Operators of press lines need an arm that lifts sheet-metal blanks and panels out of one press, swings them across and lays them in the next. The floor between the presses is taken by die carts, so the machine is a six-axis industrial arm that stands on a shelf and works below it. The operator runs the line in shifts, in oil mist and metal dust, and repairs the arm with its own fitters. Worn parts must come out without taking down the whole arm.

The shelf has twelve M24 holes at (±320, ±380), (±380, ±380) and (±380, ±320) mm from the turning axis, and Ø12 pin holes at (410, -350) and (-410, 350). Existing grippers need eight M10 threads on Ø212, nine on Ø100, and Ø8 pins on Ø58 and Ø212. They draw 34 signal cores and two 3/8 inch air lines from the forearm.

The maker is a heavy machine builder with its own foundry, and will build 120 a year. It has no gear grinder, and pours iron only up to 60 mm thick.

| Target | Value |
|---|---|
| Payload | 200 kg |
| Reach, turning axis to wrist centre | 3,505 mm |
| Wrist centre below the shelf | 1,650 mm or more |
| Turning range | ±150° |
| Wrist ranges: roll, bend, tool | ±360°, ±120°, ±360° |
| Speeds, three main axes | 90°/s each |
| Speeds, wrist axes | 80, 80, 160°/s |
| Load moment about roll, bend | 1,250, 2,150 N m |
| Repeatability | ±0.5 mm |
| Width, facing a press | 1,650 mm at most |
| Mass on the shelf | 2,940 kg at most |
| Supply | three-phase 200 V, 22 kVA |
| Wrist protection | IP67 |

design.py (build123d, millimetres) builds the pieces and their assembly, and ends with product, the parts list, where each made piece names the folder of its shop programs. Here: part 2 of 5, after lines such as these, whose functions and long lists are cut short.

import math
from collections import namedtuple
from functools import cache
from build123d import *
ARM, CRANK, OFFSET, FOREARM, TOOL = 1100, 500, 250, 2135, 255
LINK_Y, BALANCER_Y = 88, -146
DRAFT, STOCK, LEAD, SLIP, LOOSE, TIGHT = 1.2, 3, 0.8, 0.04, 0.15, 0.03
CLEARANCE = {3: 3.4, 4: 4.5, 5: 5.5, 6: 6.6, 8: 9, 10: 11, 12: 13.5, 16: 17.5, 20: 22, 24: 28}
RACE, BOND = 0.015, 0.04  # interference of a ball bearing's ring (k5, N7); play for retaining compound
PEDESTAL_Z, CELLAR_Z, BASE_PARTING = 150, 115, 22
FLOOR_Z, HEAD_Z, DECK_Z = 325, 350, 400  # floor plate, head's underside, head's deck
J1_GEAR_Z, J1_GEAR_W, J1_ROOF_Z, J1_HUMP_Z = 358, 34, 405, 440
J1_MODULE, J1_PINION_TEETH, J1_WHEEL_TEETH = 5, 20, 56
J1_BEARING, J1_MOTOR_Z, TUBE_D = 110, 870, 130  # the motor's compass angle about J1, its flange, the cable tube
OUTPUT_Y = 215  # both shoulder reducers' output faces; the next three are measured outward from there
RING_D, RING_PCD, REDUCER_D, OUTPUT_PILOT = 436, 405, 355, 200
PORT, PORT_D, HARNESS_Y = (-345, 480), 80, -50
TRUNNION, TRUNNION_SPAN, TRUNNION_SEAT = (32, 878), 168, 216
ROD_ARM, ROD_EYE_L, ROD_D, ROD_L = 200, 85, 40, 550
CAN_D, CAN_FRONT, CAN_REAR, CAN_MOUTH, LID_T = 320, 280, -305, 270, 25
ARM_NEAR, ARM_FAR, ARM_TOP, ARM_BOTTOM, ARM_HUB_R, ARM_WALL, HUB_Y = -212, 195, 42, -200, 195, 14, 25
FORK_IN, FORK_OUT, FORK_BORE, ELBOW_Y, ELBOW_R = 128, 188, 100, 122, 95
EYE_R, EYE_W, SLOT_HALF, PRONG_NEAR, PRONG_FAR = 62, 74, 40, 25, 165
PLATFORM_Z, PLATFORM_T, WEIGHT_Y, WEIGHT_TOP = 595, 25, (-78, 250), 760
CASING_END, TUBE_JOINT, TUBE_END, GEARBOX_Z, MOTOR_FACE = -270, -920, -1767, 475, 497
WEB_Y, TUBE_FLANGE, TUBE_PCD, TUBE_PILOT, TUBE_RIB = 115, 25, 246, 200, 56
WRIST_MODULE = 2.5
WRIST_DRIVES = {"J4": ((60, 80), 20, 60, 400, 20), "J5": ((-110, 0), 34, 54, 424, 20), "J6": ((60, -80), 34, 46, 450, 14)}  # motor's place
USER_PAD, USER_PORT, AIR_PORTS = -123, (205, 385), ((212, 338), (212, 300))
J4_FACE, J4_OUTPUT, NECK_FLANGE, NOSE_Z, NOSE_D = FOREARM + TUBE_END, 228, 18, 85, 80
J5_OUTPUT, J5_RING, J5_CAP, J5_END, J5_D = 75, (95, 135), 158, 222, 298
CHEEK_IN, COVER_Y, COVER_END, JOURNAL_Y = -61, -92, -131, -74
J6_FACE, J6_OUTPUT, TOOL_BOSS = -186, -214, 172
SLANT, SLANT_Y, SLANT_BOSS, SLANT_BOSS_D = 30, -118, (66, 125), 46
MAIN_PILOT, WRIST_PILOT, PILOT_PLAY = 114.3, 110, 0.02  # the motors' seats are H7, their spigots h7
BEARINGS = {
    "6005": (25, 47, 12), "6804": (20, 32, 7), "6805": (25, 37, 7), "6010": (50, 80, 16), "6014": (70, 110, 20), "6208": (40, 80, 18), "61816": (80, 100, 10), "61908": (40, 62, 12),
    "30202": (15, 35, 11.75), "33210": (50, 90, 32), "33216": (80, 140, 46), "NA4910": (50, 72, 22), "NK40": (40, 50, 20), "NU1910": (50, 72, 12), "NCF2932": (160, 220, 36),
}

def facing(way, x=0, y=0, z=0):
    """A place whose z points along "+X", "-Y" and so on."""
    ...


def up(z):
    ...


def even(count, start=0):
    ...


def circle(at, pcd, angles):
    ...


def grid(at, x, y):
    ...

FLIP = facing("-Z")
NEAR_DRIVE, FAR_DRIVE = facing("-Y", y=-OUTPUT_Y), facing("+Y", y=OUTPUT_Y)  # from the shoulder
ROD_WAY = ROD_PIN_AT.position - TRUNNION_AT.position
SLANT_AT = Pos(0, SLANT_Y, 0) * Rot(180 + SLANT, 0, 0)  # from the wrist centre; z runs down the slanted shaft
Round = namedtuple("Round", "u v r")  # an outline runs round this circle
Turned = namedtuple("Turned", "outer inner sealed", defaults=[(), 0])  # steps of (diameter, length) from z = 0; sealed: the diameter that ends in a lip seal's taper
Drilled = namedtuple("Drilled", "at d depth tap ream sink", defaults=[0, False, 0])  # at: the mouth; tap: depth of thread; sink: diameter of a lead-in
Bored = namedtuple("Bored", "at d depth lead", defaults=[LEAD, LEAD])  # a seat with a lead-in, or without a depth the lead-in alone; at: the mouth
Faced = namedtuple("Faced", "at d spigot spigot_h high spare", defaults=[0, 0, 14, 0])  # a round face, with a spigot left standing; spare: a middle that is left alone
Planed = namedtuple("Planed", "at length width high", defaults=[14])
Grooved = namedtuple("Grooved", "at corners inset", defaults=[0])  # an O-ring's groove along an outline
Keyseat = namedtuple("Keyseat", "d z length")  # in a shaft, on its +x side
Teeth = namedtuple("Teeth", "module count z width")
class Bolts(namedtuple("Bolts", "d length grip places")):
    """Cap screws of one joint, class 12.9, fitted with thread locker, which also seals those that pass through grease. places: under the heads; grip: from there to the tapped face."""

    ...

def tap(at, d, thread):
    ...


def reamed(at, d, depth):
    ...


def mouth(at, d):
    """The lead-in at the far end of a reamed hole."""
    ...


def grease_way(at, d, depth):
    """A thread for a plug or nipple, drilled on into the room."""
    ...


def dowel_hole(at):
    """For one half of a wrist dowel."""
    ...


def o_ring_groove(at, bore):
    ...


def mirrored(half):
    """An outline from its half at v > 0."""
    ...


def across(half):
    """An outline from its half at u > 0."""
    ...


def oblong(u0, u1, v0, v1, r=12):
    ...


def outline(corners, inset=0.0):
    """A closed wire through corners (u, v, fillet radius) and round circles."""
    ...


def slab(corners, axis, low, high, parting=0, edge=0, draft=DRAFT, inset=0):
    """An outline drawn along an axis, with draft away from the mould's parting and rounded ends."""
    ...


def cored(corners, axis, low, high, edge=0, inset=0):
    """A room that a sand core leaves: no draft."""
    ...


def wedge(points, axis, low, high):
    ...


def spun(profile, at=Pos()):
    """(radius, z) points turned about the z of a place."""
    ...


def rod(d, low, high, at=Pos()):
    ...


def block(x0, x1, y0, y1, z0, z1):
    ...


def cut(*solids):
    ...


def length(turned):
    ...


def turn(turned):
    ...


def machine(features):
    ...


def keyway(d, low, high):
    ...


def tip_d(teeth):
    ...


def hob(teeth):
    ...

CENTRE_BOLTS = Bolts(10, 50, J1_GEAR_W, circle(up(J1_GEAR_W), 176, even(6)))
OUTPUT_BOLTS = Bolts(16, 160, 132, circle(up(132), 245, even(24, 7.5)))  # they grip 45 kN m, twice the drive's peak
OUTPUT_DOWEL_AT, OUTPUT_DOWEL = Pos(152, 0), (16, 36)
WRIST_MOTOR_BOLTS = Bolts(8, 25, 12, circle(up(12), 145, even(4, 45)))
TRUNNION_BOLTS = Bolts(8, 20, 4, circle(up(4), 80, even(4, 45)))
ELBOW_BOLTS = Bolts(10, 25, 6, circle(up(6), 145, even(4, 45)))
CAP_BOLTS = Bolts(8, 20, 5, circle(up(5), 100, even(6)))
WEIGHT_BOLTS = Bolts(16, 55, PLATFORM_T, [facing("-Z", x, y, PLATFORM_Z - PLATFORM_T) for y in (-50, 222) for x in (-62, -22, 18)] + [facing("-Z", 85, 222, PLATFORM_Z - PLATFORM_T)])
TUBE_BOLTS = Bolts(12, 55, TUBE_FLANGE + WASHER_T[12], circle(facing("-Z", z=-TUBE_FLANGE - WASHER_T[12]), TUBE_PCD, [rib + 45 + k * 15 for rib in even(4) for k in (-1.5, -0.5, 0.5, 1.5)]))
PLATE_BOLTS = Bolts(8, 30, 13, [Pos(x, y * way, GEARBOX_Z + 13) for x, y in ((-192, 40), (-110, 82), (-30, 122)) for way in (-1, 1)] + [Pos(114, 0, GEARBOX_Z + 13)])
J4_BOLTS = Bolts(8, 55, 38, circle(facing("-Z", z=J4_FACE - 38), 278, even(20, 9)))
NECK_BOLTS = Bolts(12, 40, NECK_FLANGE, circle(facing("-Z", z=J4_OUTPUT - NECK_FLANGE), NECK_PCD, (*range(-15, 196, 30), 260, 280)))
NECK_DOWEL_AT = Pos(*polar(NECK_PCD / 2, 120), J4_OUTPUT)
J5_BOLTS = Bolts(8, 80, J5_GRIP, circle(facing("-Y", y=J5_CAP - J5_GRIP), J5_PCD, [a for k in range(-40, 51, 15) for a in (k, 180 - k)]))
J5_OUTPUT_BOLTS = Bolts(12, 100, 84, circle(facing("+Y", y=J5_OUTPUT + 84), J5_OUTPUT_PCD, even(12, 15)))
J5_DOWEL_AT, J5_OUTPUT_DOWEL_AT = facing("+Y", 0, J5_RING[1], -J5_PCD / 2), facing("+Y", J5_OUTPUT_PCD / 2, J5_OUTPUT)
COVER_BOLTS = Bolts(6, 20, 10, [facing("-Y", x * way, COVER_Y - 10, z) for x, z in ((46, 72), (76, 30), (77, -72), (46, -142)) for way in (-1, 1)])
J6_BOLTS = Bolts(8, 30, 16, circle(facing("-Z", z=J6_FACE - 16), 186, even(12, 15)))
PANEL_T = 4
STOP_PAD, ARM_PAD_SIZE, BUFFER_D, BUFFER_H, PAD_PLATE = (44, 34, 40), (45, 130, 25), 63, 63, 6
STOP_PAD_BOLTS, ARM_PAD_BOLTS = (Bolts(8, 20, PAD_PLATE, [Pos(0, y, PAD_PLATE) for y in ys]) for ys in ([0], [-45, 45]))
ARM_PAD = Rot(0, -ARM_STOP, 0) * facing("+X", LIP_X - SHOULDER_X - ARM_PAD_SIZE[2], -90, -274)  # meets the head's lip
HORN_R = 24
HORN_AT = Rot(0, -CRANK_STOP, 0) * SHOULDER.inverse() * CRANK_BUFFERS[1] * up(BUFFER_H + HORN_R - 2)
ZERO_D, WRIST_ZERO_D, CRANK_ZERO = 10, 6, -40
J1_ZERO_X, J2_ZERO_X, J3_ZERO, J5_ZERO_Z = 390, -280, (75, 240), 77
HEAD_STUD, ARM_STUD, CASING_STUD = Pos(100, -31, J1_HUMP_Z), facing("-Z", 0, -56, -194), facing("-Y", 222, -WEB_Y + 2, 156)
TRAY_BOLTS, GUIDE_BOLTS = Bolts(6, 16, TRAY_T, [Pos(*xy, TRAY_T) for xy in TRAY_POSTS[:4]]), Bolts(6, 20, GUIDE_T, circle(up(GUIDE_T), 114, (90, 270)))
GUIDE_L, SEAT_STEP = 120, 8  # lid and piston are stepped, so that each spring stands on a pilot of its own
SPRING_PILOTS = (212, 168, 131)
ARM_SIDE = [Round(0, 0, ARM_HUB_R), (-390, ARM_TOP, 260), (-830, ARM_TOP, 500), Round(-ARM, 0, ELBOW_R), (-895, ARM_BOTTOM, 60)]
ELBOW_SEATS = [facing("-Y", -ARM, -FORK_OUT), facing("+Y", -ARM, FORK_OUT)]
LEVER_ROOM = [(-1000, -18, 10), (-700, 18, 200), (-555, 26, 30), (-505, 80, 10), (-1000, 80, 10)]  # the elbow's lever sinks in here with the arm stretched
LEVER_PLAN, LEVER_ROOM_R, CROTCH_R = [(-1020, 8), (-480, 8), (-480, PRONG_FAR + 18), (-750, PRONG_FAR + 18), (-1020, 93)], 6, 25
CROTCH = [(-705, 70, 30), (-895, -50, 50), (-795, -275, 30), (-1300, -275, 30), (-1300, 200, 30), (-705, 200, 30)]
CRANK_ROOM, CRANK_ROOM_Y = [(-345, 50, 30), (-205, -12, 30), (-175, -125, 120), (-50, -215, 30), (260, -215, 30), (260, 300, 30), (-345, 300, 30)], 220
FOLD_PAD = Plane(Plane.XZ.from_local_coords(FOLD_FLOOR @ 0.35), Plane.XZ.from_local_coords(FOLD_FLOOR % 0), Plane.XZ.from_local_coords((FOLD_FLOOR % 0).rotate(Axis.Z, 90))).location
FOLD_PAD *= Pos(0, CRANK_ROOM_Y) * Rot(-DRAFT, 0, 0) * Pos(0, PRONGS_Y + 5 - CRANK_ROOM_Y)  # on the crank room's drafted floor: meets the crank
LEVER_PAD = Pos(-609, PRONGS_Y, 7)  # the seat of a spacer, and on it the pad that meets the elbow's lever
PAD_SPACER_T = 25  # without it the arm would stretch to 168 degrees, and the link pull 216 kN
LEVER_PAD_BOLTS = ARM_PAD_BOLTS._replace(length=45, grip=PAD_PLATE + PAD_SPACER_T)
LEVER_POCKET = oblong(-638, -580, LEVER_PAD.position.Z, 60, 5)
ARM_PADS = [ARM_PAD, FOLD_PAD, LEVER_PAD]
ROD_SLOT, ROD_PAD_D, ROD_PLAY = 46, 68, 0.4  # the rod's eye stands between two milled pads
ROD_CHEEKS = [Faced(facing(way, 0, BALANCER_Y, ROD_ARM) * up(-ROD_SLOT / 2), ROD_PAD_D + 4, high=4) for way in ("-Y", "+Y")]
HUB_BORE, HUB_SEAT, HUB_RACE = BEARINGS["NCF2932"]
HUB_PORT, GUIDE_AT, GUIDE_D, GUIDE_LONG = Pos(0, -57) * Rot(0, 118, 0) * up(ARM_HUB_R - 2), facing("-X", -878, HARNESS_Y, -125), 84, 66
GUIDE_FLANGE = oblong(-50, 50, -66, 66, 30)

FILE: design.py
@cache
def arm_skin():
    step = [(-865, 216, 90), (-940, FORK_OUT + STOCK, 40), (-1300, FORK_OUT + STOCK, 5), (-1300, 260, 5), (-800, 260, 5)]
    with BuildPart() as skin:
        add(slab(ARM_SIDE, "Y", ARM_NEAR, ARM_FAR, edge=12))
        cut(*(cored([(x, way * y, r) for x, y, r in step], "Z", -300, 300) for way in (-1, 1)))
        add(slab([Round(0, 0, 176)], "Y", -OUTPUT_Y - STOCK, -190))
        add(slab([(-110, 110, 10), (110, 110, 10), Round(0, ROD_ARM, 52)], "Y", ARM_NEAR + 2, 10, edge=5))
        add(slab([(-290, -180, 10), (-185, -286, 14), (-134, -286, 10), (-81, -180, 10)], "Y", -190, 10, edge=4))  # lug for the stop pad
        add(slab(oblong(-720, -670, 20, ARM_TOP + 3, 6), "Y", -60, 4))
        add(Pos(-ARM, 0, 0) * Rot(0, 25, 0) * slab(oblong(-ELBOW_R - 6, -70, -24, 24, 6), "Y", 2 - FORK_OUT, 4))  # pad for the elbow's zero mark
        cut(slab(CRANK_ROOM, "Y", HUB_Y + STOCK, CRANK_ROOM_Y, CRANK_ROOM_Y, 6))
    return skin.part


def lever_room():
    room = cored(LEVER_ROOM, "Y", 0, ARM_FAR) & wedge(LEVER_PLAN, "Z", ARM_BOTTOM, ARM_HUB_R)
    sides = room.faces().filter_by(lambda face: abs(face.normal_at().Y) > 0.5)
    return room.fillet(LEVER_ROOM_R, sides.edges() & (room.faces() - sides).edges())


@cache
def arm_casting():
    beam = [Round(0, -36, 140), (-380, ARM_TOP - 18, 200), (-744, ARM_TOP - 18, 10), (-868, -58, 35), (-812, ARM_BOTTOM + 18, 10)]
    rod_way = [(-130, 175, 10), (-55, 138, 30), (55, 126, 80), (175, 45, 10), (270, 45, 10), (270, 300, 10), (-130, 300, 10)]
    with BuildPart() as casting:
        add(arm_skin())
        seat = rod(HUB_SEAT + 50, HUB_Y - HUB_RACE - 10, 0, facing("+Y"))
        walls = [seat, *(cored(room, "Y", -6, 220, inset=-ARM_WALL) for room in (CRANK_ROOM, LEVER_ROOM)), rod(360, 166, 230, facing("-Y")), *(at * block(-42, 42, -101, 125, -26, 10) for at in (FOLD_PAD, LEVER_PAD))]
        cut(cored(beam, "Y", ARM_NEAR + ARM_WALL, ARM_FAR - ARM_WALL, 8).cut(*walls), cored(LEVER_POCKET, "Y", PRONG_NEAR - 3, PRONG_FAR + 3))
        cut(lever_room(), cored(oblong(-915, -730, -168, 16, 25), "Y", -182, -FORK_IN - 18, 6))  # and the root of the near prong is hollow
        cut(cored([Round(0, 0, 174)], "Y", -106, -8, 8) - seat, rod(OUTPUT_PILOT - 2 * STOCK, 160, 230, facing("-Y")))
        cut(rod(HUB_SEAT - 16, -30, 40, facing("+Y")), rod(HUB_SEAT - 2 * STOCK, HUB_Y - HUB_RACE + STOCK, 40, facing("+Y")))
        cut(cored(CROTCH, "Y", -FORK_IN, FORK_IN, CROTCH_R), cored(rod_way, "Y", BALANCER_Y - ROD_SLOT / 2 - 2, BALANCER_Y + ROD_SLOT / 2 + 2).cut(*(rod(ROD_PAD_D, -5, STOCK, face.at) for face in ROD_CHEEKS)), block(-60, 60, -70, 30, ROD_ARM - 1, 300))
        add(GUIDE_AT * cored(GUIDE_FLANGE, "Z", 4 - GUIDE_LONG, 0, inset=-3))
        cut(rod(GUIDE_D + 3, -GUIDE_LONG - 10, 10, GUIDE_AT), GUIDE_AT * cored(GUIDE_FLANGE, "Z", 0, 20, inset=-3), rod(PORT_D, -40, 10, HUB_PORT), rod(FORK_BORE - 2 * STOCK, -200, 200, facing("+Y", -ARM)))
        cut(ARM_PAD * block(-40, 60, -120, 140, 0, 25), cored([(-280, -160, 10), (-169, -272, 16), (-110, -160, 10)], "Y", -160, -20, 6))  # the lug is hollow
    return casting.part


ROD_SEAT = facing("-Y", 0, ARM_NEAR + 3, ROD_ARM)
ROD_LOCK = Pos(0, -190, ROD_ARM + 42)  # a set screw in the rod pin's groove
ARM_WORK = [
    Faced(NEAR_DRIVE, 360, high=4), Bored(NEAR_DRIVE, OUTPUT_PILOT, 35), *OUTPUT_BOLTS.on(NEAR_DRIVE).tapped(33), Drilled(NEAR_DRIVE * OUTPUT_DOWEL_AT, OUTPUT_DOWEL[0], 21, ream=True),
    Faced(facing("+Y", y=HUB_Y), 330, high=4), Bored(facing("+Y", y=HUB_Y), HUB_SEAT + SLIP, HUB_RACE + 1.5),  # the crank's bearing floats in it, so that the two reducers don't load it endwise
    *(feature for at in ELBOW_SEATS for feature in (Faced(at, 180, high=4), Bored(at, FORK_BORE, FORK_OUT - FORK_IN + 1), *ELBOW_BOLTS.on(at).tapped())),
    Faced(ROD_SEAT, 62, high=8), reamed(ROD_SEAT, 50, 119), *ROD_CHEEKS, tap(ROD_LOCK * up(10), 10, 32), tap(ARM_STUD * up(2), 10, 26), *GUIDE_BOLTS.on(GUIDE_AT).tapped(),
    *(hole for at in ARM_PADS for hole in ARM_PAD_BOLTS.on(at).tapped()), Drilled(facing("-Y", J2_ZERO_X, ARM_NEAR), ZERO_D, ARM_WALL + 4, ream=True),
]


def make_lower_arm():
    with BuildPart() as arm:
        add(arm_casting())
        machine(ARM_WORK)
    return arm.part


def make_pad_spacer():
    long, wide, _ = ARM_PAD_SIZE
    with BuildPart() as spacer:
        extrude(Face(outline(oblong(-long / 2, long / 2, -wide / 2, wide / 2, 3))), PAD_SPACER_T, dir=(0, 0, 1))
        machine(LEVER_PAD_BOLTS.on(up(PAD_SPACER_T)).clear())
    return spacer.part


# ================================================================ Crank, counterweight and link
CRANK_PARTING, WAY_HALF, PRONG_BORE = 150, 34, 60
HORN = [Round(HORN_AT.position.X, HORN_AT.position.Z, HORN_R), Round(80, 255, 28)]  # meets the head's front buffer
CRANK_SIDE = [Round(0, 0, 135), (140, 240, 200), (62, 500, 150), (95, PLATFORM_Z - 12, 8), (-88, PLATFORM_Z - 12, 8), (-44, 420, 200), (-40, 200, 160)]
LINK_SLOT = [(-260, 330, 10), (-40, 380, 40), (120, 440, 15), (120, 535, 15), (72, 555, 15), (72, 615, 30), (50, 700, 60), (50, 1100, 10), (-260, 1100, 10)]
LINK_WAY = [(-260, -150, 10), (-115, -150, 10), (-45, 200, 200), (14, 430, 10), (-260, 430, 10)]  # the link lies in here with the arm stretched
PLATFORM = [(-92, WEIGHT_Y[0], 12), (48, WEIGHT_Y[0], 12), (115, 25, 12), (115, WEIGHT_Y[1], 12), (-92, WEIGHT_Y[1], 12)]  # the corner clears the balancer


def pin_work(x, z):
    """The seat of a link pin in a fork."""
    face = facing("+Y", x, PRONG_FAR, z)
    return [Faced(face, 138, high=8), reamed(face, PRONG_BORE, PRONG_FAR - PRONG_NEAR + 4), mouth(facing("-Y", x, PRONG_NEAR, z), PRONG_BORE), *CAP_BOLTS.on(face).tapped()]


@cache
def crank_skin():
    with BuildPart() as skin:
        add(slab(CRANK_SIDE, "Y", HUB_Y + 5, PRONG_FAR - 2, CRANK_PARTING, 4))
        add(slab([Round(0, 0, 182)], "Y", CRANK_PARTING - 8, OUTPUT_Y + STOCK, CRANK_PARTING, 3))
        add(slab([Round(0, CRANK, 68)], "Y", PRONG_NEAR, PRONG_FAR + STOCK, CRANK_PARTING, 2))
        add(slab([Round(0, 0, 89)], "Y", HUB_Y - HUB_RACE - STOCK, HUB_Y + 10, CRANK_PARTING))
        add(slab(HORN, "Y", CRANK_PARTING + 5, WEIGHT_Y[1], CRANK_PARTING, 3))
        add(cored(PLATFORM, "Z", PLATFORM_Z - PLATFORM_T, PLATFORM_Z + STOCK, inset=2))
    return skin.part


@cache
def crank_casting():
    with BuildPart() as casting:
        add(crank_skin())
        cut(*(cored(room, "Y", LINK_Y - half, LINK_Y + half) for room, half in ((LINK_SLOT, SLOT_HALF), (LINK_WAY, WAY_HALF))))
        cut(spun([(0, -20), (58, -20), (58, 50), (72, 56), (72, 142), (OUTPUT_PILOT / 2 - STOCK, 156), (OUTPUT_PILOT / 2 - STOCK, 230), (0, 230)], facing("+Y")))
        cut(cored([(-50, 40, 10), (60, 40, 10), (108, 235, 30), (68, 385, 10), (14, 360, 10)], "Y", 58, 135, 6))
    return casting.part


CRANK_WORK = [
    Faced(FAR_DRIVE, 380, high=4), Bored(FAR_DRIVE, OUTPUT_PILOT, 12), *OUTPUT_BOLTS.on(FAR_DRIVE).tapped(), Drilled(FAR_DRIVE * OUTPUT_DOWEL_AT, OUTPUT_DOWEL[0], 21, ream=True),
    Faced(facing("-Y", y=HUB_Y), 204, HUB_BORE + TIGHT, HUB_RACE, 4), Drilled(facing("+Y", J3_ZERO[0], WEIGHT_Y[1], J3_ZERO[1]), ZERO_D, 14, ream=True),
    *pin_work(0, CRANK), Planed(Pos(12, sum(WEIGHT_Y) / 2, PLATFORM_Z), 230, 350), *WEIGHT_BOLTS.clear(),
]


def make_crank():
    with BuildPart() as crank:
        add(crank_casting())
        machine(CRANK_WORK)
    return crank.part


WEIGHT_PARTING = 225
WEIGHT_SIDE = [(-90, PLATFORM_Z - 9, 14), (190, PLATFORM_Z - 9, 60), (283, 533, 24), (340, 615, 24), (225, WEIGHT_TOP, 30), (-150, WEIGHT_TOP, 40)]


@cache
def weight_skin():
    with BuildPart() as skin:
        add(slab(WEIGHT_SIDE, "Y", *WEIGHT_Y, WEIGHT_PARTING, 6))
        cut(slab(oblong(42, 500, 400, 1200, 30), "Y", -100, 21, -100, 12))  # clears the balancer
        cut(slab([(122, 400, 30), (122, 625, 30), (420, 890, 30), (420, 400, 30)], "Y", -100, 114, -100, 10))  # clears the far trunnion
    return skin.part


@cache
def weight_casting():
    with BuildPart() as casting:
        add(weight_skin())
        cut(cored(LINK_SLOT, "Y", LINK_Y - SLOT_HALF, LINK_Y + SLOT_HALF))
    return casting.part


WEIGHT_WORK = [Planed(facing("-Z", -10, sum(WEIGHT_Y) / 2, PLATFORM_Z), 256, 360), *WEIGHT_BOLTS.tapped(), tap(facing("-Y", 10, WEIGHT_Y[0], 705), 20, 35)]


def make_counterweight():
    with BuildPart() as weight:
        add(weight_casting())
        machine(WEIGHT_WORK)
    return weight.part


LINK_SIDE = [
    Round(0, 0, EYE_R - 2), (-140, 104, 150), (-235, 106, 90), (-315, 154, 90), (-655, 154, 90), (-740, 110, 90), (-920, 110, 200), Round(-ARM, 0, EYE_R - 2),
    (-1015, -8, 30), (-575, -8, 60), (-490, 18, 170), (-405, -8, 60), (-130, -8, 60),
]
LINK_T, LINK_ROOT_T, LINK_CREASES = 44, 60, (-240, -955)  # it thickens from each crease toward its eye


@cache
def link_casting():
    with BuildPart() as casting:
        add(slab(LINK_SIDE, "Y", -LINK_T / 2, LINK_T / 2, edge=5))
        for eye, crease in zip((0, -ARM), LINK_CREASES):
            taper = wedge(mirrored([(eye, LINK_ROOT_T / 2), (crease, LINK_T / 2 - 0.5)]), "Z", -100, 200)
            add(slab(LINK_SIDE, "Y", -LINK_ROOT_T / 2, LINK_ROOT_T / 2, inset=6) & taper)
        add([slab([Round(x, 0, EYE_R)], "Y", -EYE_W / 2 - STOCK, EYE_W / 2 + STOCK) for x in (0, -ARM)])
        cut(slab([Round(-490, -135, 222)], "Y", LINK_T / 2 - 10, 40, 40, 4, draft=5))  # clears the J3 reducer
        cut(*(spun([(0, -45), (37.5, -45), (36, 0), (37.5, 45), (0, 45)], facing("+Y", x)) for x in (0, -ARM)))
    return casting.part


LINK_EYES = [facing(way, x) * up(EYE_W / 2) for x in (0, -ARM) for way in ("-Y", "+Y")]
# Stretched out, the link pulls 56 kN at rest and 174 at J3's peak; each eye's pair of taper rollers bears 320 at rest. The rib between them is bored to clear their cages
LINK_BORE, LINK_SEAT, LINK_RACE = BEARINGS["33210"]
LINK_NIPPLES = [facing("+X", EYE_R), facing("-X", -ARM - EYE_R)]
LINK_WORK = [
    *(feature for at in LINK_EYES for feature in (Faced(at, 130), Bored(at, LINK_SEAT - TIGHT, LINK_RACE))),
    *(Bored(at * up(-LINK_RACE), 78, EYE_W - 2 * LINK_RACE + 1) for at in LINK_EYES[::2]), *(grease_way(at, 6, 26) for at in LINK_NIPPLES),
]


def make_link():
    with BuildPart() as link:
        add(link_casting())
        machine(LINK_WORK)
    return link.part


# ================================================================ Forearm
GEARBOX = mirrored([(131, 0, 400), (127, 152, 20), (-22, 152, 30), (-72, 102, 30), (-205, 84, 45), (-211, 0, 400)])
GEARBOX_FOOT = mirrored([(124, 0, 400), (112, 100, 20), (10, 126, 30), (-50, 96, 30), (-112, 60, 45), (-122, 0, 200)])
WEB_SIDE = [(10, -250, 10), (135, -245, 20), (305, -95, 30), Round(OFFSET, 0, ELBOW_R - 1), (300, 120, 100), (272, 300, 200), (278, 428, 8), (195, 432, 30), (160, 486, 14), (120, 438, 10), (120, 372, 8), (10, 372, 10)]
LEVER_SIDE = [(150, 150, 10), (303, 135, 10), (290, 300, 300), Round(OFFSET, CRANK, 69), (150, 400, 20)]
# The far one of the elbow's taper rollers takes 160 kN of the link's peak, and bears 375 at rest
ELBOW_BORE, ELBOW_SEAT, ELBOW_RACE = BEARINGS["33216"]
CASING_PORT = Pos(302, HARNESS_Y, 134) * Rot(0, 76, 0)  # on the near side, which leaves the wall under the lever whole
CASING_BEARINGS = [facing(way, OFFSET) * up(ELBOW_Y) for way in ("-Y", "+Y")]
J4_BEARING_Z = 376
J4_SEAL_SEAT = Bored(up(J4_BEARING_Z), 100, 12)
USER_FACES = [facing("-Y", x, USER_PAD, z) for x, z in (USER_PORT, *AIR_PORTS)]
USER_PLATE_AT = facing("-Y", y=USER_PAD + PANEL_T)  # the user's socket and air ports are wired and piped on it before it is screwed over its window
USER_OUTLINE, USER_WINDOW = oblong(165, 256, 274, 420, 8), oblong(184, 236, 283, 406, 10)
USER_BOLTS = Bolts(6, 16, PANEL_T, [Pos(x, z, PANEL_T) for x in (174, 246) for z in (290, 404)])
CASING_BACK = Plane((283.2, 0, 228), x_dir=(0, 1, 0), z_dir=(180, 0, 28)).location * Rot(0, -DRAFT, 0) * Pos(-56, 0)  # the hand hole over the cable window; x across, y up
BACK_OUTLINE, BACK_BOLTS = oblong(-46, 46, -46, 46, 8), Bolts(6, 16, PANEL_T, grid(up(PANEL_T), 68, 74))
ELBOW_NIPPLE, CASE_DRAIN = facing("+X", OFFSET + ELBOW_R - 1.8, 40), facing("-X", -210.5, 0, J4_BEARING_Z + 25)


@cache
def casing_skin():
    rear = wedge(across([(WEB_Y - 5, 262, 0), (WEB_Y + 25, 292, 0), (WEB_Y + 25, 400, 0)]), "X", -50, 200)
    with BuildPart() as skin:
        with BuildSketch(Plane.XZ) as section:
            Polygon((0, CASING_END - STOCK), (137, CASING_END - STOCK), (137, -236), (120, -182), (120, 200), (126, 215), (126, 380), (0, 380), align=None)
        revolve(section.sketch, Axis.Z)
        add(Solid.make_loft([up(z) * outline(corners) for z, corners in ((342, GEARBOX_FOOT), (386, GEARBOX), (GEARBOX_Z + STOCK, GEARBOX))], ruled=True))
        add(slab(WEB_SIDE, "Y", -WEB_Y, WEB_Y, edge=4))
        add(slab([(-5, 255, 8), (137, 255, 8), (137, 398, 8), (100, 398, 8), (-5, 310, 8)], "Y", -150, 150) & rear)
        add(slab(LEVER_SIDE, "Y", PRONG_NEAR, PRONG_FAR - 2, edge=4) - wedge([(WEB_Y - 3, 100), (WEB_Y - 3, 170), (PRONG_FAR, 330), (200, 330), (200, 100)], "X", 100, 400))
        add(slab([Round(OFFSET, CRANK, 64)], "Y", 100, PRONG_FAR + STOCK))
        add(slab([Round(OFFSET, 0, ELBOW_R - 6)], "Y", -ELBOW_Y - STOCK, ELBOW_Y + STOCK))
        add(slab(USER_OUTLINE, "Y", USER_PAD + PANEL_T - STOCK, -100, inset=-3))
        add([slab(oblong(-148, -90, z - 12, z + 12, 5), "Y", -60, 60, edge=2) for z in (8, -150)] + [slab(oblong(120, 176, -232, -200, 6), "Y", -40, 40, edge=2)])  # lugs for the user's fittings
    return skin.part


@cache
def casing_casting():
    web = [(60, -205, 10), (125, -215, 20), (286, -70, 20), (284, 120, 100), (258, 280, 60), (260, 412, 10), (145, 412, 10), (145, 330, 10), (60, 330, 10)]
    slot = [(168, 620, 10), (168, 445, 30), (225, 405, 30), (305, 285, 20), (420, 285, 10), (420, 620, 10)]
    gears = [Round(0, 0, 84), *(Round(*drive[0], 54) for drive in WRIST_DRIVES.values())]
    with BuildPart() as casting:
        add(casing_skin())
        cut(spun([(0, CASING_END - 10), (TUBE_PILOT / 2 - STOCK, CASING_END - 10), (TUBE_PILOT / 2 - STOCK, -225), (109, -190), (109, 346), (46, 356), (46, J4_BEARING_Z + STOCK), (52, J4_BEARING_Z + STOCK), (52, 420), (0, 420)]))
        hubs = [rod(ELBOW_SEAT + 14, -130, 130, facing("+Y", OFFSET)), *(rod(ELBOW_SEAT + 36, -ELBOW_RACE - 8, 0, at) for at in CASING_BEARINGS)]
        cut(cored(web, "Y", -WEB_Y + 14, WEB_Y - 14, 6).cut(*hubs, cored(slot, "Y", LINK_Y - SLOT_HALF - 12, 130, inset=-12)))
        cut(*(cored([circle], "Z", J4_BEARING_Z + 18, 490) for circle in gears), cored(slot, "Y", LINK_Y - SLOT_HALF, LINK_Y + SLOT_HALF), block(150, 200, WEB_Y, LINK_Y + SLOT_HALF, 436, 480))
        cut(rod(ELBOW_SEAT - 16, -130, 130, facing("+Y", OFFSET)), *(rod(ELBOW_SEAT - 2 * STOCK, STOCK - ELBOW_RACE, 10, at) for at in CASING_BEARINGS))
        cut(rod(PORT_D, -36, 20, CASING_PORT), cored(oblong(142, 180, -92, 10, 16), "Z", 400, 500), cored(oblong(134, 200, -96, 14, 12), "Z", 440, 500))  # cable windows
        cut(cored(USER_WINDOW, "Y", USER_PAD - 5, -95), CASING_BACK * cored(oblong(-25, 25, -30, 30), "Z", -30, 5))
    return casting.part


CASING_WORK = [
    Faced(facing("-Z", z=CASING_END), 290), Bored(facing("-Z", z=CASING_END), TUBE_PILOT, 10), *TUBE_BOLTS.on(up(CASING_END)).tapped(),
    Planed(Pos(-50, 0, GEARBOX_Z), 366, 340, 4), Bored(up(J4_BEARING_Z + 18), 110 + BOND, 18), J4_SEAL_SEAT, *PLATE_BOLTS.tapped(),
    *(feature for at in CASING_BEARINGS for feature in (Faced(at, 2 * ELBOW_R, high=4), Bored(at, ELBOW_SEAT - TIGHT, ELBOW_RACE))), *pin_work(OFFSET, CRANK),
    Planed(USER_PLATE_AT * Pos(210, 347), 112, 166, 4), *USER_BOLTS.on(USER_PLATE_AT).tapped(18), *BACK_BOLTS.on(CASING_BACK).tapped(16),
    grease_way(ELBOW_NIPPLE, 6, 38), grease_way(CASE_DRAIN, 10, 52), *(tap(facing("-Y", 248, -WEB_Y, z), 6, 18) for z in (185, 215, 258)),
    *(tap(facing("-X", -147, y, z), 8, 14) for y in (-42, 42) for z in (8, -150)), tap(CASING_STUD * up(2), 10, 20),
]
PLATE_DOWELS = [Pos(-160, 68, GEARBOX_Z), Pos(-10, -138, GEARBOX_Z)]
CASING_WORK += [Drilled(at, 8, 14, ream=True) for at in PLATE_DOWELS]


def make_elbow_casing():
    """Grade 500-7, which yields at 320 MPa. Stretched out, the link puts 68 on the edge of the near prong's bore at rest, and 205 at J3's peak."""
    with BuildPart() as casing:
        add(casing_casting())
        machine(CASING_WORK)
    return casing.part


MOTOR_SEATS = {axis: Pos(*drive[0], MOTOR_FACE) for axis, drive in WRIST_DRIVES.items()}
PLATE_GREASE = [Pos(-25, way * 55, MOTOR_FACE) for way in (-1, 1)]  # fill and vent
PLATE_WORK = [
    *(tap(at, 10, MOTOR_FACE - GEARBOX_Z + 4) for at in PLATE_GREASE), *(o_ring_groove(at, 117) for at in MOTOR_SEATS.values()),
    *(feature for at in MOTOR_SEATS.values() for feature in (Bored(at, WRIST_PILOT, 5), Bored(at * up(-5), 96, 17.5), *WRIST_MOTOR_BOLTS.on(at).tapped())),
    Bored(facing("-Z", z=GEARBOX_Z), BEARINGS["6005"][1] + 0.02, 18), *PLATE_BOLTS.clear(sunk=9), *(Drilled(at * FLIP, 8, 12, ream=True) for at in PLATE_DOWELS),
]


def make_motor_plate():
    """The gear case's rear wall is a piece of its own, so that the gears go in
    The liquid gasket under it isn't drawn"""
    with BuildPart() as plate:
        extrude(Face(up(GEARBOX_Z) * outline(GEARBOX)), MOTOR_FACE - GEARBOX_Z, dir=(0, 0, 1))
        machine(PLATE_WORK)
    return plate.part


POCKET_R, POCKET_STOCK, DISC_D, DISC_T, DISC_PATH_R = 106, 2, 80, 6, 148  # a disc cutter mills the screws' seat in each pocket
DISC_START = math.degrees(math.asin((TUBE_RIB / 2 + 1 + DISC_D / 2) / DISC_PATH_R))


def screw_seats():
    with BuildSketch(Plane.XY.offset(-TUBE_FLANGE)) as seats:
        for a in even(4):
            SlotArc(Edge.make_circle(DISC_PATH_R, start_angle=a + DISC_START, end_angle=a + 90 - DISC_START), DISC_D)
    extrude(seats.sketch, DISC_T, dir=(0, 0, -1), mode=Mode.SUBTRACT)


def tube_pockets(straight, run_out):
    """The four pockets for a tube's flange screws."""
    floor = -TUBE_FLANGE - POCKET_STOCK
    ring = spun([(POCKET_R, floor), (170, floor), (170, -run_out), (146, -run_out), (POCKET_R, -straight)])
    return [Rot(0, 0, a) * (ring & cored(oblong(TUBE_RIB / 2, 200, TUBE_RIB / 2, 200, 6), "Z", -400, 0)) for a in even(4)]


def tube_skin(rows):
    with BuildPart() as skin:
        with BuildSketch(Plane.XZ) as section:
            Polygon((rows[0][0], STOCK), *rows, (0, rows[-1][1]), (0, 8 + STOCK), (104, 8 + STOCK), (104, STOCK), align=None)
            fillet(section.vertices().filter_by_position(Axis.Y, rows[-1][1] + 100, -60), 400)
        revolve(section.sketch, Axis.Z)
    return skin.part


MIDDLE_L, FRONT_L = CASING_END - TUBE_JOINT, TUBE_JOINT - TUBE_END
TUBE_TOP = [Faced(Pos(), 300, TUBE_PILOT - SLIP, 8), *(Drilled(place * up(-TUBE_BOLTS.grip) * FLIP, CLEARANCE[TUBE_BOLTS.d], TUBE_FLANGE + 4) for place in TUBE_BOLTS.places)]


@cache
def middle_skin():
    return tube_skin([(137, -5), (143.5, -160), (143.5, -330), (139, -MIDDLE_L - STOCK)])


@cache
def middle_casting():
    bore = [(0, 20), (88, 20), (88, -20), (91, -40), (91, -135), (130, -300), (128, -MIDDLE_L + 75), (TUBE_PILOT / 2 - STOCK, -MIDDLE_L + 36), (TUBE_PILOT / 2 - STOCK, -MIDDLE_L - 10), (0, -MIDDLE_L - 10)]
    with BuildPart() as casting:
        add(middle_skin())
        cut(spun(bore), *tube_pockets(135, 305))
    return casting.part


MIDDLE_WORK = [*TUBE_TOP, Faced(facing("-Z", z=-MIDDLE_L), 300), Bored(facing("-Z", z=-MIDDLE_L), TUBE_PILOT, 10), *TUBE_BOLTS.on(up(-MIDDLE_L)).tapped()]


def make_middle_tube():
    with BuildPart() as tube:
        add(middle_casting())
        machine(MIDDLE_WORK)
        screw_seats()
    return tube.part


STEADY_SEAT = BEARINGS["61816"][1]  # in a web across the front tube's rear end
FRONT_LUGS = ((-250, 133, 35), (-580, 116, 45), (-680, 116, 45))  # height, the tube's radius there, half width

@cache
def front_skin():
    with BuildPart() as skin:
        add(tube_skin([(139, -5), (131, -240), (112, -650), (127, -760), (149, -805), (149, -FRONT_L - STOCK)]))
        add([slab(oblong(-r - 10, -r + 22, z - 13, z + 13, 5), "Y", -half, half, edge=2) for z, r, half in FRONT_LUGS])
    return skin.part


@cache
def front_casting():
    bore = [(0, 20), (STEADY_SEAT / 2 - STOCK, 20), (STEADY_SEAT / 2 - STOCK, -10), (70, -10), (91, -30), (91, -115), (118, -245), (100, -650), (112, -760), (112, -FRONT_L - 10), (0, -FRONT_L - 10)]
    with BuildPart() as casting:
        add(front_skin())
        cut(spun(bore), *tube_pockets(112, 270))
    return casting.part


FRONT_WORK = [
    *TUBE_TOP, Bored(up(8), STEADY_SEAT + SLIP, 20), Drilled(facing("-X", -149, 0, 20 - FRONT_L), WRIST_ZERO_D, 10, ream=True),
    Faced(facing("-Z", z=-FRONT_L), 320), Bored(facing("-Z", z=-FRONT_L), 230, 34), *J4_BOLTS.on(up(-FRONT_L - J4_FACE)).tapped(),
    *(tap(facing("-X", -r - 10, way * (half - 14), z), 6, 10) for z, r, half in FRONT_LUGS for way in (-1, 1)),
]


def make_front_tube():
    with BuildPart() as tube:
        add(front_casting())
        machine(FRONT_WORK)
        screw_seats()
    return tube.part


# ================================================================ Wrist
def neck_section(z, half, near, flat):
    return up(z) * outline(mirrored([(56, 26, 14), (30, half, 14), (-24, half - 2, 14), (near, flat, 10)])).rotate(Axis.Z, 90)


@cache
def wrist_skin():
    nose = [(0, JOURNAL_Y - STOCK), (30, JOURNAL_Y - STOCK), (30, -61), (53, -42), (58, -20), (58, 34), (100, 62), (105, 66), (105, J5_OUTPUT + STOCK), (0, J5_OUTPUT + STOCK)]
    with BuildPart() as skin:
        add(spun(nose, facing("+Y")))
        add(Solid.make_loft([neck_section(*row) for row in ((0, 54, -52, 16), (90, 55, -56, 22), (140, 57, -57, 27), (J4_OUTPUT - NECK_FLANGE + 2, 68, -69, 30))], ruled=True))
        add(rod(190, J4_OUTPUT - NECK_FLANGE - 2, J4_OUTPUT + STOCK))
    return skin.part


@cache
def wrist_casting():
    with BuildPart() as casting:
        add(wrist_skin())
        cut(spun([(0, -38 + STOCK), (27, -38 + STOCK), (44, -18), (44, 60), (42, 62), (42, 90), (0, 90)], facing("+Y")))
        cut(spun([(0, 10), (30, 10), (42.5, 26), (42.5, 165), (NOSE_D / 2 - STOCK, 172), (NOSE_D / 2 - STOCK, 240), (0, 240)]))
    return casting.part


# Wrist body, side cover and tilting housing share one grease bath, through the open taper rollers, and each has its ports
WRIST_GREASE = [facing(way, y=5) * up(57.5) for way in ("-X", "+X")]
_, SMALL_SEAT, SMALL_RACE = BEARINGS["30202"]
NECK_SEAT = Faced(facing("-Z", z=J4_OUTPUT - NECK_FLANGE), 210, high=DISC_T, spare=148)
# The tilting housing's cheek runs on a roller bearing, which shares the wrist's side moment with the J5 reducer
JOURNAL_D, CHEEK_SEAT, CHEEK_RACE = BEARINGS["NU1910"]
# A lip seal, flush with the cheek's boss, shuts the bath behind that bearing, and runs on a hardened sleeve that is bonded on the journal
J5_SEAL_BOSS, J5_SEAL_D = 6, 63
JOURNAL_SLEEVE, J5_SEAL_SEAT = Turned([(55, 8)], [(JOURNAL_D, 8)]), Bored(facing("-Y", y=JOURNAL_Y + CHEEK_RACE), J5_SEAL_D, J5_SEAL_BOSS + 1, LEAD / 2)
JOURNAL_ROOT = J5_SEAL_SEAT.at * up(-length(JOURNAL_SLEEVE))
WRIST_WORK = [
    Faced(up(J4_OUTPUT), 210), Bored(up(J4_OUTPUT), NOSE_D, 60), NECK_SEAT, *NECK_BOLTS.clear(), dowel_hole(NECK_DOWEL_AT), dowel_hole(J5_OUTPUT_DOWEL_AT),
    Faced(facing("+Y", y=J5_OUTPUT), 216, high=4), Bored(facing("+Y", y=J5_OUTPUT), 90, 16), *J5_OUTPUT_BOLTS.tapped(), Faced(facing("+Y", y=-38), 46, high=3.5), Bored(facing("+Y", y=-38), SMALL_SEAT, SMALL_RACE),
    Faced(JOURNAL_ROOT, 108, JOURNAL_D - BOND, 20, 4), Bored(facing("-Y", y=JOURNAL_Y), SMALL_SEAT, SMALL_RACE), Drilled(facing("-Y", y=JOURNAL_Y), 30, 40),
    *(grease_way(at, 8, 18) for at in WRIST_GREASE), Drilled(facing("-X", -95, 0, J4_OUTPUT - NECK_FLANGE / 2), WRIST_ZERO_D, 10, ream=True), Drilled(facing("-Y", 0, -56, J5_ZERO_Z), WRIST_ZERO_D, 8, ream=True),
]


def make_wrist_body():
    with BuildPart() as body:
        add(wrist_casting())
        machine(WRIST_WORK)
    return body.part


def make_journal_sleeve():
    with BuildPart() as sleeve:
        turn(JOURNAL_SLEEVE)
    return sleeve.part


COVER_RIM = across([(52, 84, 22), (88, 32, 40), (88, -80, 40), (52, -158, 22)])
COVER_DOME = across([(36, 72, 22), (69, 20, 40), (69, -68, 40), (35, -151, 14)])
COVER_ROOM = across([(30, 48, 22), (52, 10, 30), (52, -70, 30), (31, -147, 8)])


@cache
def tilt_skin():
    with BuildPart() as skin:
        add(spun([(0, -96), (36, -97), (98, -137), (102.5, -146), (102.5, J6_FACE - STOCK), (0, J6_FACE - STOCK)]))
        add([cored(COVER_RIM, "Y", COVER_Y - STOCK, CHEEK_IN), rod(92, -J5_SEAL_BOSS, 0, J5_SEAL_SEAT.at)])
        add(rod(68, 66, 170, SLANT_AT) & block(-50, 50, CHEEK_IN - 5, 50, -200, 0))
        add(block(-34.5, 34.5, -85, -36, -175, -100))
        add(spun([(0, J5_RING[0]), (J5_D / 2 - 5, J5_RING[0]), (J5_D / 2, J5_RING[0] + 5), (J5_D / 2, J5_RING[1] + STOCK), (0, J5_RING[1] + STOCK)], facing("+Y")))
        add(wedge([(55, -122), (J5_RING[0] + 4, -122), (J5_RING[1] - 6, -140), (98, -176), (55, -176)], "X", -56, 56))
        cut(block(-120, 120, -140, COVER_Y - STOCK, -163, 0))
    return skin.part


@cache
def tilt_casting():
    with BuildPart() as casting:
        add(tilt_skin())
        cut(rod(239, J5_OUTPUT + 5, 150, facing("+Y")), rod(J5_SEAL_D - 2 * STOCK, 50, 100, facing("-Y")))
        cut(spun([(0, -105), (31, -105), (74, -138), (79.5, -150), (79.5, -200), (0, -200)]))
        cut(cored(COVER_ROOM, "Y", -110, JOURNAL_Y), rod(51, 63, 130, SLANT_AT), rod(59, 128, 165, SLANT_AT))
        cut(wedge([(-110, -43), (-67, -43), (-62, -68), (-44, -112), (-44, -146), (-110, -146)], "X", -25, 25), block(-29, 29, -110, -40, -146.5, -104))
    return casting.part


COVER_GROOVE = Grooved(facing("-Y", y=COVER_Y), COVER_ROOM, -5.5)
TILT_GREASE = [facing(way, z=-147) * up(102) for way in ("-X", "+X")]
TILT_WORK = [
    Faced(facing("+Y", y=J5_RING[1]), 320, high=4), Bored(facing("+Y", y=J5_RING[1]), 245, 50), *J5_BOLTS._replace(grip=J5_RING[1] - J5_CAP + J5_BOLTS.grip).clear(sunk=J5_BOLTS.d), dowel_hole(J5_DOWEL_AT),
    Planed(facing("-Y", 0, COVER_Y, -38), 200, 250, 4), Bored(facing("-Y", y=JOURNAL_Y), CHEEK_SEAT + BOND, CHEEK_RACE), J5_SEAL_SEAT, COVER_GROOVE, *COVER_BOLTS.tapped(),
    Faced(facing("-Z", z=J6_FACE), 220), Bored(facing("-Z", z=J6_FACE), 165, 34), *J6_BOLTS.tapped(), *(grease_way(at, 8, 28) for at in TILT_GREASE),
    Drilled(facing("-Y", 0, COVER_Y, J5_ZERO_Z), WRIST_ZERO_D, CHEEK_IN - COVER_Y + 2, ream=True), Drilled(facing("-X", -102.5, 0, J6_FACE + 12), WRIST_ZERO_D, 10, ream=True),
]
COVER_DOWELS = [facing("-Y", way * 78, COVER_Y, -20) for way in (-1, 1)]
TILT_WORK += [Drilled(at, 6, 10, ream=True) for at in COVER_DOWELS]


def make_tilting_housing():
    with BuildPart() as housing:
        add(tilt_casting())
        machine(TILT_WORK)
    return housing.part


@cache
def cover_skin():
    with BuildPart() as skin:
        add(slab(COVER_RIM, "Y", COVER_Y - 10, COVER_Y + STOCK, COVER_Y - 4, 1.5))
        add(slab(COVER_DOME, "Y", COVER_END - STOCK, COVER_Y - 8, edge=9, draft=3))
    return skin.part


@cache
def cover_casting():
    with BuildPart() as casting:
        add(cover_skin())
        cut(slab(COVER_ROOM, "Y", COVER_END + 7, COVER_Y + 5, COVER_Y + 5, 4, draft=5, inset=1))
        add(rod(SLANT_BOSS_D, SLANT_BOSS[0] - 1, SLANT_BOSS[1], SLANT_AT))  # carries the slanted shaft
        add(wedge([(COVER_END + 4, -66), (-90, -66), (-66, -104), (-72, -114), (COVER_END + 4, -114)], "X", -10, 10))
    return casting.part


COVER_GREASE = facing("-Y", 0, COVER_END, -52)
COVER_FACES = [
    Planed(facing("+Y", 0, COVER_Y, 38), 200, 130, 4), *(Planed(facing("+Y", way * 64, COVER_Y, -88), 72, 160, 4) for way in (-1, 1)), Planed(facing("+Y", 0, COVER_Y, -154), 130, 24, 4),
    Planed(facing("-Y", 0, COVER_END, -38), 170, 250, 4),
]
SPACER_PIN = SLANT_AT * facing("+X", SLANT_BOSS_D / 2, 0, sum(SLANT_BOSS) / 2)  # through the boss into the bearings' spacer, which takes the bevels' thrust
COVER_WORK = [
    *COVER_FACES, reamed(SLANT_AT * up(SLANT_BOSS[1]), SMALL_SEAT, SLANT_BOSS[1] - SLANT_BOSS[0] + 3), Drilled(facing("-Y", 0, COVER_Y - 10, J5_ZERO_Z), CLEARANCE[WRIST_ZERO_D], 12),
    *COVER_BOLTS.clear(), *(Drilled(at * up(10), 6, 17, ream=True) for at in COVER_DOWELS), tap(COVER_GREASE, 8, 11), Drilled(SPACER_PIN, 4, 10, ream=True),
]


def make_side_cover():
    with BuildPart() as cover:
        add(cover_casting())
        machine(COVER_WORK)
    return cover.part


@cache
def cap_casting():
    r, high = J5_D / 2, J5_END - J5_CAP
    with BuildPart() as casting:
        with BuildSketch(Plane.XZ) as section:
            Polygon((114.5, -STOCK), (r - 0.3, -STOCK), (r, 4), (r - 1, 36), (130, high - 6), (92, high), (0, high), (0, high - 8), (88, high - 8), (113, high - 20), align=None)
            fillet(section.vertices().filter_by_position(Axis.X, 120, r).filter_by_position(Axis.Y, 30, high), 20)
        revolve(section.sketch, Axis.Z)
    return casting.part


CAP_AT, CAP_GREASE = facing("+Y", y=J5_CAP), [Pos(0, way * 60, J5_END - J5_CAP) for way in (-1, 1)]  # fill and vent
CAP_WORK = [Faced(FLIP, 320), Bored(FLIP, 235, 24), *J5_BOLTS.on(CAP_AT.inverse()).tapped(), *(tap(at, 10, 13) for at in CAP_GREASE)]


def make_j5_cap():
    with BuildPart() as cap:
        add(cap_casting())
        machine(CAP_WORK)
    return cap.part


# ================================================================ Turned pieces and gears; all that the covers hide
CABLE_TUBE = Turned([(TUBE_D, PEDESTAL_Z - 10 - CELLAR_Z), (148, 4.9), (TUBE_D, J1_HUMP_Z + 9.1 - PEDESTAL_Z)], [(120, J1_HUMP_Z + 4 - CELLAR_Z)], TUBE_D)  # bonded, which also keeps the grease in; its collar is shut in under the J1 reducer


def make_cable_tube():
    with BuildPart() as tube:
        turn(CABLE_TUBE)
    return tube.part


TUBE_LINER = Turned([(119.5, length(CABLE_TUBE)), (TUBE_D - 2, 6)], [(112, length(CABLE_TUBE) + 6)])  # hangs by its collar, and keeps the twisting harness off the steel


def make_tube_liner():
    with BuildPart() as liner:
        turn(TUBE_LINER)
    return liner.part


J1_WHEEL_HOB, J1_PINION_HOB = Teeth(J1_MODULE, J1_WHEEL_TEETH, 0, J1_GEAR_W), Teeth(J1_MODULE, J1_PINION_TEETH, 3, J1_GEAR_W + 4)
CENTRE_GEAR = Turned([(tip_d(J1_WHEEL_HOB), J1_GEAR_W)], [(150, J1_GEAR_W)])
IDLER_GEAR = Turned([(tip_d(J1_WHEEL_HOB), J1_GEAR_W)], [(80 - TIGHT, 16), (72, J1_GEAR_W - 32), (80 - TIGHT, 16)])
J1_PINION = Turned([(52, 3), (tip_d(J1_PINION_HOB), J1_PINION_HOB.width)], [(40, 3 + J1_PINION_HOB.width)])
IDLER_HOLES = [Drilled(at, 25, J1_GEAR_W + 4) for at in circle(up(J1_GEAR_W), 175, even(6))]


def make_centre_gear():
    with BuildPart() as gear:
        turn(CENTRE_GEAR)
        machine(CENTRE_BOLTS.clear())
        hob(J1_WHEEL_HOB)
    return gear.part


def make_idler_gear():
    with BuildPart() as gear:
        turn(IDLER_GEAR)
        machine(IDLER_HOLES)
        hob(J1_WHEEL_HOB)
    return gear.part


def make_j1_pinion():
    with BuildPart() as gear:
        turn(J1_PINION)
        cut(keyway(40, 0, length(J1_PINION)))
        hob(J1_PINION_HOB)
    return gear.part


IDLER_AXLE = Turned([(40 + TIGHT, 20), (58, J1_GEAR_Z - HEAD_Z), (50, J1_GEAR_W), (50 - SLIP, 32)])
IDLER_PLAY = 0.4  # the head doesn't clamp the idler's bearings
IDLER_SPACER = Turned(*([(d, J1_ROOF_Z - 3 - J1_GEAR_Z - J1_GEAR_W - IDLER_PLAY)] for d in (58, 50 + LOOSE)))
PINION_SHAFT_Z, SLEEVE_Z = HEAD_Z - 14, 742
PINION_SHAFT = Turned([(40 + RACE, 18), (40 + 2 * TIGHT, length(J1_PINION)), (55, SLEEVE_Z - PINION_SHAFT_Z - 18 - length(J1_PINION)), (42 - 0.02, 45)], sealed=55)  # the seal passes clear of the key, and runs on a hardened, plunge-ground track
PINION_SHAFT_KEYS = [Keyseat(40, 39, 32), Keyseat(42, length(PINION_SHAFT) - 22, 32)]
SLEEVE_L = J1_MOTOR_Z - 6.5 - SLEEVE_Z  # slides on over the keys, and is shut in between the shoulders of both shafts
SLEEVE, SLEEVE_WORK = Turned([(70, SLEEVE_L)], [(42, SLEEVE_L)]), [tap(at, 6, 12) for at in circle(up(SLEEVE_L), 56, (90, 270))]  # threads to draw it off


def make_idler_axle():
    with BuildPart() as axle:
        turn(IDLER_AXLE)
    return axle.part


def make_idler_spacer():
    with BuildPart() as spacer:
        turn(IDLER_SPACER)
    return spacer.part


def make_pinion_shaft():
    with BuildPart() as shaft:
        turn(PINION_SHAFT)
        machine(PINION_SHAFT_KEYS)
    return shaft.part


def make_coupling_sleeve():
    with BuildPart() as sleeve:
        turn(SLEEVE)
        cut(keyway(42, 0, length(SLEEVE)))
        machine(SLEEVE_WORK)
    return sleeve.part


# Pivots. Each pin's flange is one of the round covers.
SHIM_T = 1  # picked at assembly, to preload the elbow's taper rollers
ELBOW_PIN = Turned([(ELBOW_BORE - 0.01, ELBOW_RACE + SHIM_T), (FORK_BORE - SLIP, FORK_OUT - ELBOW_Y - SHIM_T), (170, 16)])
ELBOW_PIN_WORK = [*ELBOW_BOLTS.on(up(length(ELBOW_PIN) - 16)).clear(sunk=10), *(tap(at, 8, 19) for at in circle(up(length(ELBOW_PIN)), 145, (90, 270)))]
LINK_PIN_Y, CAP_Y = PRONG_NEAR - 13, LINK_Y + EYE_W / 2
LINK_PIN = Turned([(128, 12), (PRONG_BORE - SLIP, LINK_Y - EYE_W / 2 - PRONG_NEAR + 1), (LINK_BORE - 0.01, EYE_W), (46 - SLIP, 22)])  # 217 MPa in bending at J3's peak
LINK_PIN_BOLT = Bolts(16, 45, PRONG_FAR - 2 - LINK_PIN_Y - length(LINK_PIN), [up(PRONG_FAR - 2)])
LINK_PIN_WORK = LINK_PIN_BOLT.on(up(-LINK_PIN_Y)).tapped()
LINK_SPACER = Turned(*([(d, EYE_W - 2 * LINK_RACE)] for d in (57, LINK_BORE + 0.2)))  # ground at assembly to preload the taper rollers, so that the pin's screw clamps solid
PIN_CAP = Turned([(PRONG_BORE - SLIP, PRONG_FAR - CAP_Y), (124, 14)], [(46, 24), (17.5, PRONG_FAR - CAP_Y - 26), (26, 16)])
PIN_CAP_WORK = CAP_BOLTS.on(up(PRONG_FAR - CAP_Y)).clear(sunk=9)
TRUNNION_PIN = Turned([(50 - 0.01, 22), (56 - SLIP, TRUNNION_SEAT - TRUNNION_SPAN), (104, 12), (62, 6)])
TRUNNION_PIN_WORK = TRUNNION_BOLTS.on(up(length(TRUNNION_PIN) - 18)).clear(sunk=8)
TRUNNION_GREASE = grease_way(up(length(TRUNNION_PIN)), 10, length(TRUNNION_PIN) + 2)
THRUST_T = 1.9  # a washer under each trunnion's end holds the balancer sideways, and the needle bearing's inner ring
ROD_SPACER = Turned(*([(d, (ROD_SLOT - ROD_PLAY - BEARINGS["NA4910"][2]) / 2)] for d in (58, 50.2)))  # one on each side of the rod eye's inner ring
ROD_PIN = Turned([(50 + 0.02, 14), (44, 12), (50 + 0.02, 92)])
ROD_PIN_WORK = [tap(FLIP, 12, 20)]  # to draw it out


def make_elbow_pin():
    with BuildPart() as pin:
        turn(ELBOW_PIN)
        machine(ELBOW_PIN_WORK)
    return pin.part


def make_link_pin():
    with BuildPart() as pin:
        turn(LINK_PIN)
        machine(LINK_PIN_WORK)
    return pin.part


def make_link_spacer():
    with BuildPart() as spacer:
        turn(LINK_SPACER)
    return spacer.part


def make_pin_cap():
    with BuildPart() as cap:
        turn(PIN_CAP)
        machine(PIN_CAP_WORK)
    return cap.part


def make_trunnion_pin():
    with BuildPart() as pin:
        turn(TRUNNION_PIN)
        machine([*TRUNNION_PIN_WORK, TRUNNION_GREASE])
    return pin.part


def make_rod_spacer():
    with BuildPart() as spacer:
        turn(ROD_SPACER)
    return spacer.part


def make_rod_pin():
    with BuildPart() as pin:
        turn(Turned([(ROD_PIN.outer[0][0], length(ROD_PIN))]))
        (_, land), (bottom, wide), _ = ROD_PIN.outer
        cut(rod(60, land, land + wide) - rod(bottom, land, land + wide))
        machine(ROD_PIN_WORK)
    return pin.part


# The balancer's rod draws the piston against three nested springs: 80 N/mm, 16 kN and 3.1 kN m with the lower arm level, 0.7 kN at the least
# They are wound right, left and right, ground, shot-peened and preset, and work up to 600 MPa.
ROD_END = ROD_WAY.length - ROD_EYE_L
PISTON_Z = ROD_END - ROD_L + 10  # the face that the outer spring bears on
PISTON = Turned([(200, 12), (264, 13), *((d, SEAT_STEP) for d in SPRING_PILOTS)], [(22, 15), (ROD_D + 0.2, 10 + 3 * SEAT_STEP)])
PISTON_ROD = Turned([(ROD_D - 0.05, ROD_L)])  # ground to run in the bushes, whose bores close as they are pressed in
ROD_WORK = [tap(up(ROD_L), 20, 40), tap(FLIP, 20, 42)]
Spring = namedtuple("Spring", "outside wire coils seat")  # active coils; seat: the height of its step at each end
SPRING_FREE, SPRING_FITTED = 520, CAN_FRONT - PISTON_Z  # of the outer one
SPRINGS = {"Outer": Spring(260, 23, 5.7, 0), "Middle": Spring(208, 19, 7.5, SEAT_STEP), "Inner": Spring(163, 15, 10, 2 * SEAT_STEP)}
EYE_OUTLINE, EYE_T = [Round(0, 0, 50), (ROD_EYE_L, -26, 5), (ROD_EYE_L, 26, 5)], 40
EYE_GREASE = facing("-X", -49.7)
EYE_WORK = [grease_way(EYE_GREASE, 8, 17), Bored(up(EYE_T / 2), 72 - TIGHT, EYE_T / 2 + 11), Bored(up(-11), 62, EYE_T / 2 - 10.5), tap(facing("+X", ROD_EYE_L), 20, 35)]


def make_piston():
    with BuildPart() as piston:
        turn(PISTON)
    return piston.part


def make_piston_rod():
    with BuildPart() as bar:
        turn(PISTON_ROD)
        machine(ROD_WORK)
    return bar.part


def make_rod_eye():
    with BuildPart() as eye:
        extrude(Face(outline(EYE_OUTLINE)), EYE_T / 2, both=True)
        machine(EYE_WORK)
    return eye.part


def spring_room(spring, fitted=SPRING_FITTED):
    with BuildSketch() as ring:
        Circle(spring.outside / 2)
        Circle(spring.outside / 2 - spring.wire, mode=Mode.SUBTRACT)
    extrude(ring.sketch, fitted - 2 * spring.seat)


def make_outer_spring():
    with BuildPart() as spring:
        spring_room(SPRINGS["Outer"])
    return spring.part


def make_middle_spring():
    with BuildPart() as spring:
        spring_room(SPRINGS["Middle"])
    return spring.part


def make_inner_spring():
    with BuildPart() as spring:
        spring_room(SPRINGS["Inner"])
    return spring.part


# Gears behind the forearm: three pinions, and three wheels stacked on the concentric shafts
PINION_TOP, PINION_HUB = MOTOR_FACE - 6, 42
PINION_HOBS = {axis: Teeth(WRIST_MODULE, pinion, 0, width + 2) for axis, (_, pinion, _, _, width) in WRIST_DRIVES.items()}
PINION_Z = {axis: drive[3] - 1 for axis, drive in WRIST_DRIVES.items()}
PINIONS = {axis: Turned([(tip_d(teeth), teeth.width), (PINION_HUB, PINION_TOP - PINION_Z[axis] - teeth.width)], [(24, PINION_TOP - PINION_Z[axis])]) for axis, teeth in PINION_HOBS.items()}
PINION_WORK = {axis: [tap(facing("+X", PINION_HUB / 2, 0, length(blank) - 14), 6, 10)] for axis, blank in PINIONS.items()}
WHEEL_HOBS = {axis: Teeth(WRIST_MODULE, wheel, 4 * (axis == "J4"), width) for axis, (_, _, wheel, _, width) in WRIST_DRIVES.items()}
WHEELS = {
    "J4": Turned([(82, 4), (tip_d(WHEEL_HOBS["J4"]), 20)], [(70 - 0.02, 24)]), "J5": Turned([(tip_d(WHEEL_HOBS["J5"]), 20)], [(36, 20)]),
    "J6": Turned([(tip_d(WHEEL_HOBS["J6"]), 14), (36, 11), (31, 2), (25 + RACE, 13)], [(20, 40)]),
}
J6_PIN_Z = 19.5
J6_WHEEL_WORK = [Drilled(facing("+Y", 0, 18, J6_PIN_Z), 5, 40, ream=True)]


def wrist_pinion(axis):
    turn(PINIONS[axis])
    cut(keyway(24, 0, length(PINIONS[axis])))
    machine(PINION_WORK[axis])
    hob(PINION_HOBS[axis])


def make_j4_pinion():
    with BuildPart() as pinion:
        wrist_pinion("J4")
    return pinion.part


def make_j5_pinion():
    with BuildPart() as pinion:
        wrist_pinion("J5")
    return pinion.part


def make_j6_pinion():
    with BuildPart() as pinion:
        wrist_pinion("J6")
    return pinion.part


def make_j4_wheel():
    with BuildPart() as wheel:
        turn(WHEELS["J4"])
        cut(keyway(70, 0, length(WHEELS["J4"])))
        hob(WHEEL_HOBS["J4"])
    return wheel.part


def make_j5_wheel():
    with BuildPart() as wheel:
        turn(WHEELS["J5"])
        cut(keyway(36, 0, length(WHEELS["J5"])))
        hob(WHEEL_HOBS["J5"])
    return wheel.part


def make_j6_wheel():
    with BuildPart() as wheel:
        turn(WHEELS["J6"])
        machine(J6_WHEEL_WORK)
        hob(WHEEL_HOBS["J6"])
    return wheel.part


# The concentric shafts: two tubes with turned ends, and a ground bar; heights along the forearm
# J5's rear stub is bonded and pinned, and comes off to renew those steadies.
# J5's and J6's are held at their bevels, and J4's at its wheel; the other ends float 2 mm, for the aluminium forearm's growth.
# There J5 runs in a needle bearing on its own hardened track, and J6's ball bearing is tight on its wheel's ground hub (k5) and slides in the motor plate.
# Each of the three leaves the gear case through a lip seal, on a hardened and ground track.
# At the tubes' joint one steady ties J4 to the forearm and one J5 to J4. The three then whirl together at 2700 rpm; they run at 810, 1610 and 2160.
SPIGOT_L, REAR_SPIGOT_L, FLOAT, WELD_PLAY = 15, 60, 2, 0.2
J4_D, J4_BORE, J5_TUBE_D, J5_BORE = 70, 64, 40 - TIGHT, 32
J4_STUB = Turned([(J4_BORE - WELD_PLAY, SPIGOT_L), (72, 22), (78, 16), (70, 44)], [(44, 70), (47, 7), (50 - RACE, 20)])
J4_STUB_Z, J4_STUB_KEY = J4_BEARING_Z - 53, Keyseat(70, 85, 20)
J4_SOCKET, J4_SOCKET_Z = Turned([(86, 70)], [(65, 70 - SPIGOT_L), (J4_D + WELD_PLAY, SPIGOT_L)]), -FOREARM + J4_FACE + 42 + FLOAT
J4_JOURNAL = Turned([(78, 30), (86, 6), (80 + RACE, 10), (78, 30)], [(J4_D + WELD_PLAY, SPIGOT_L), (62 + SLIP, 46), (J4_D + WELD_PLAY, SPIGOT_L)])
J4_STEADY_Z = TUBE_JOINT - 6
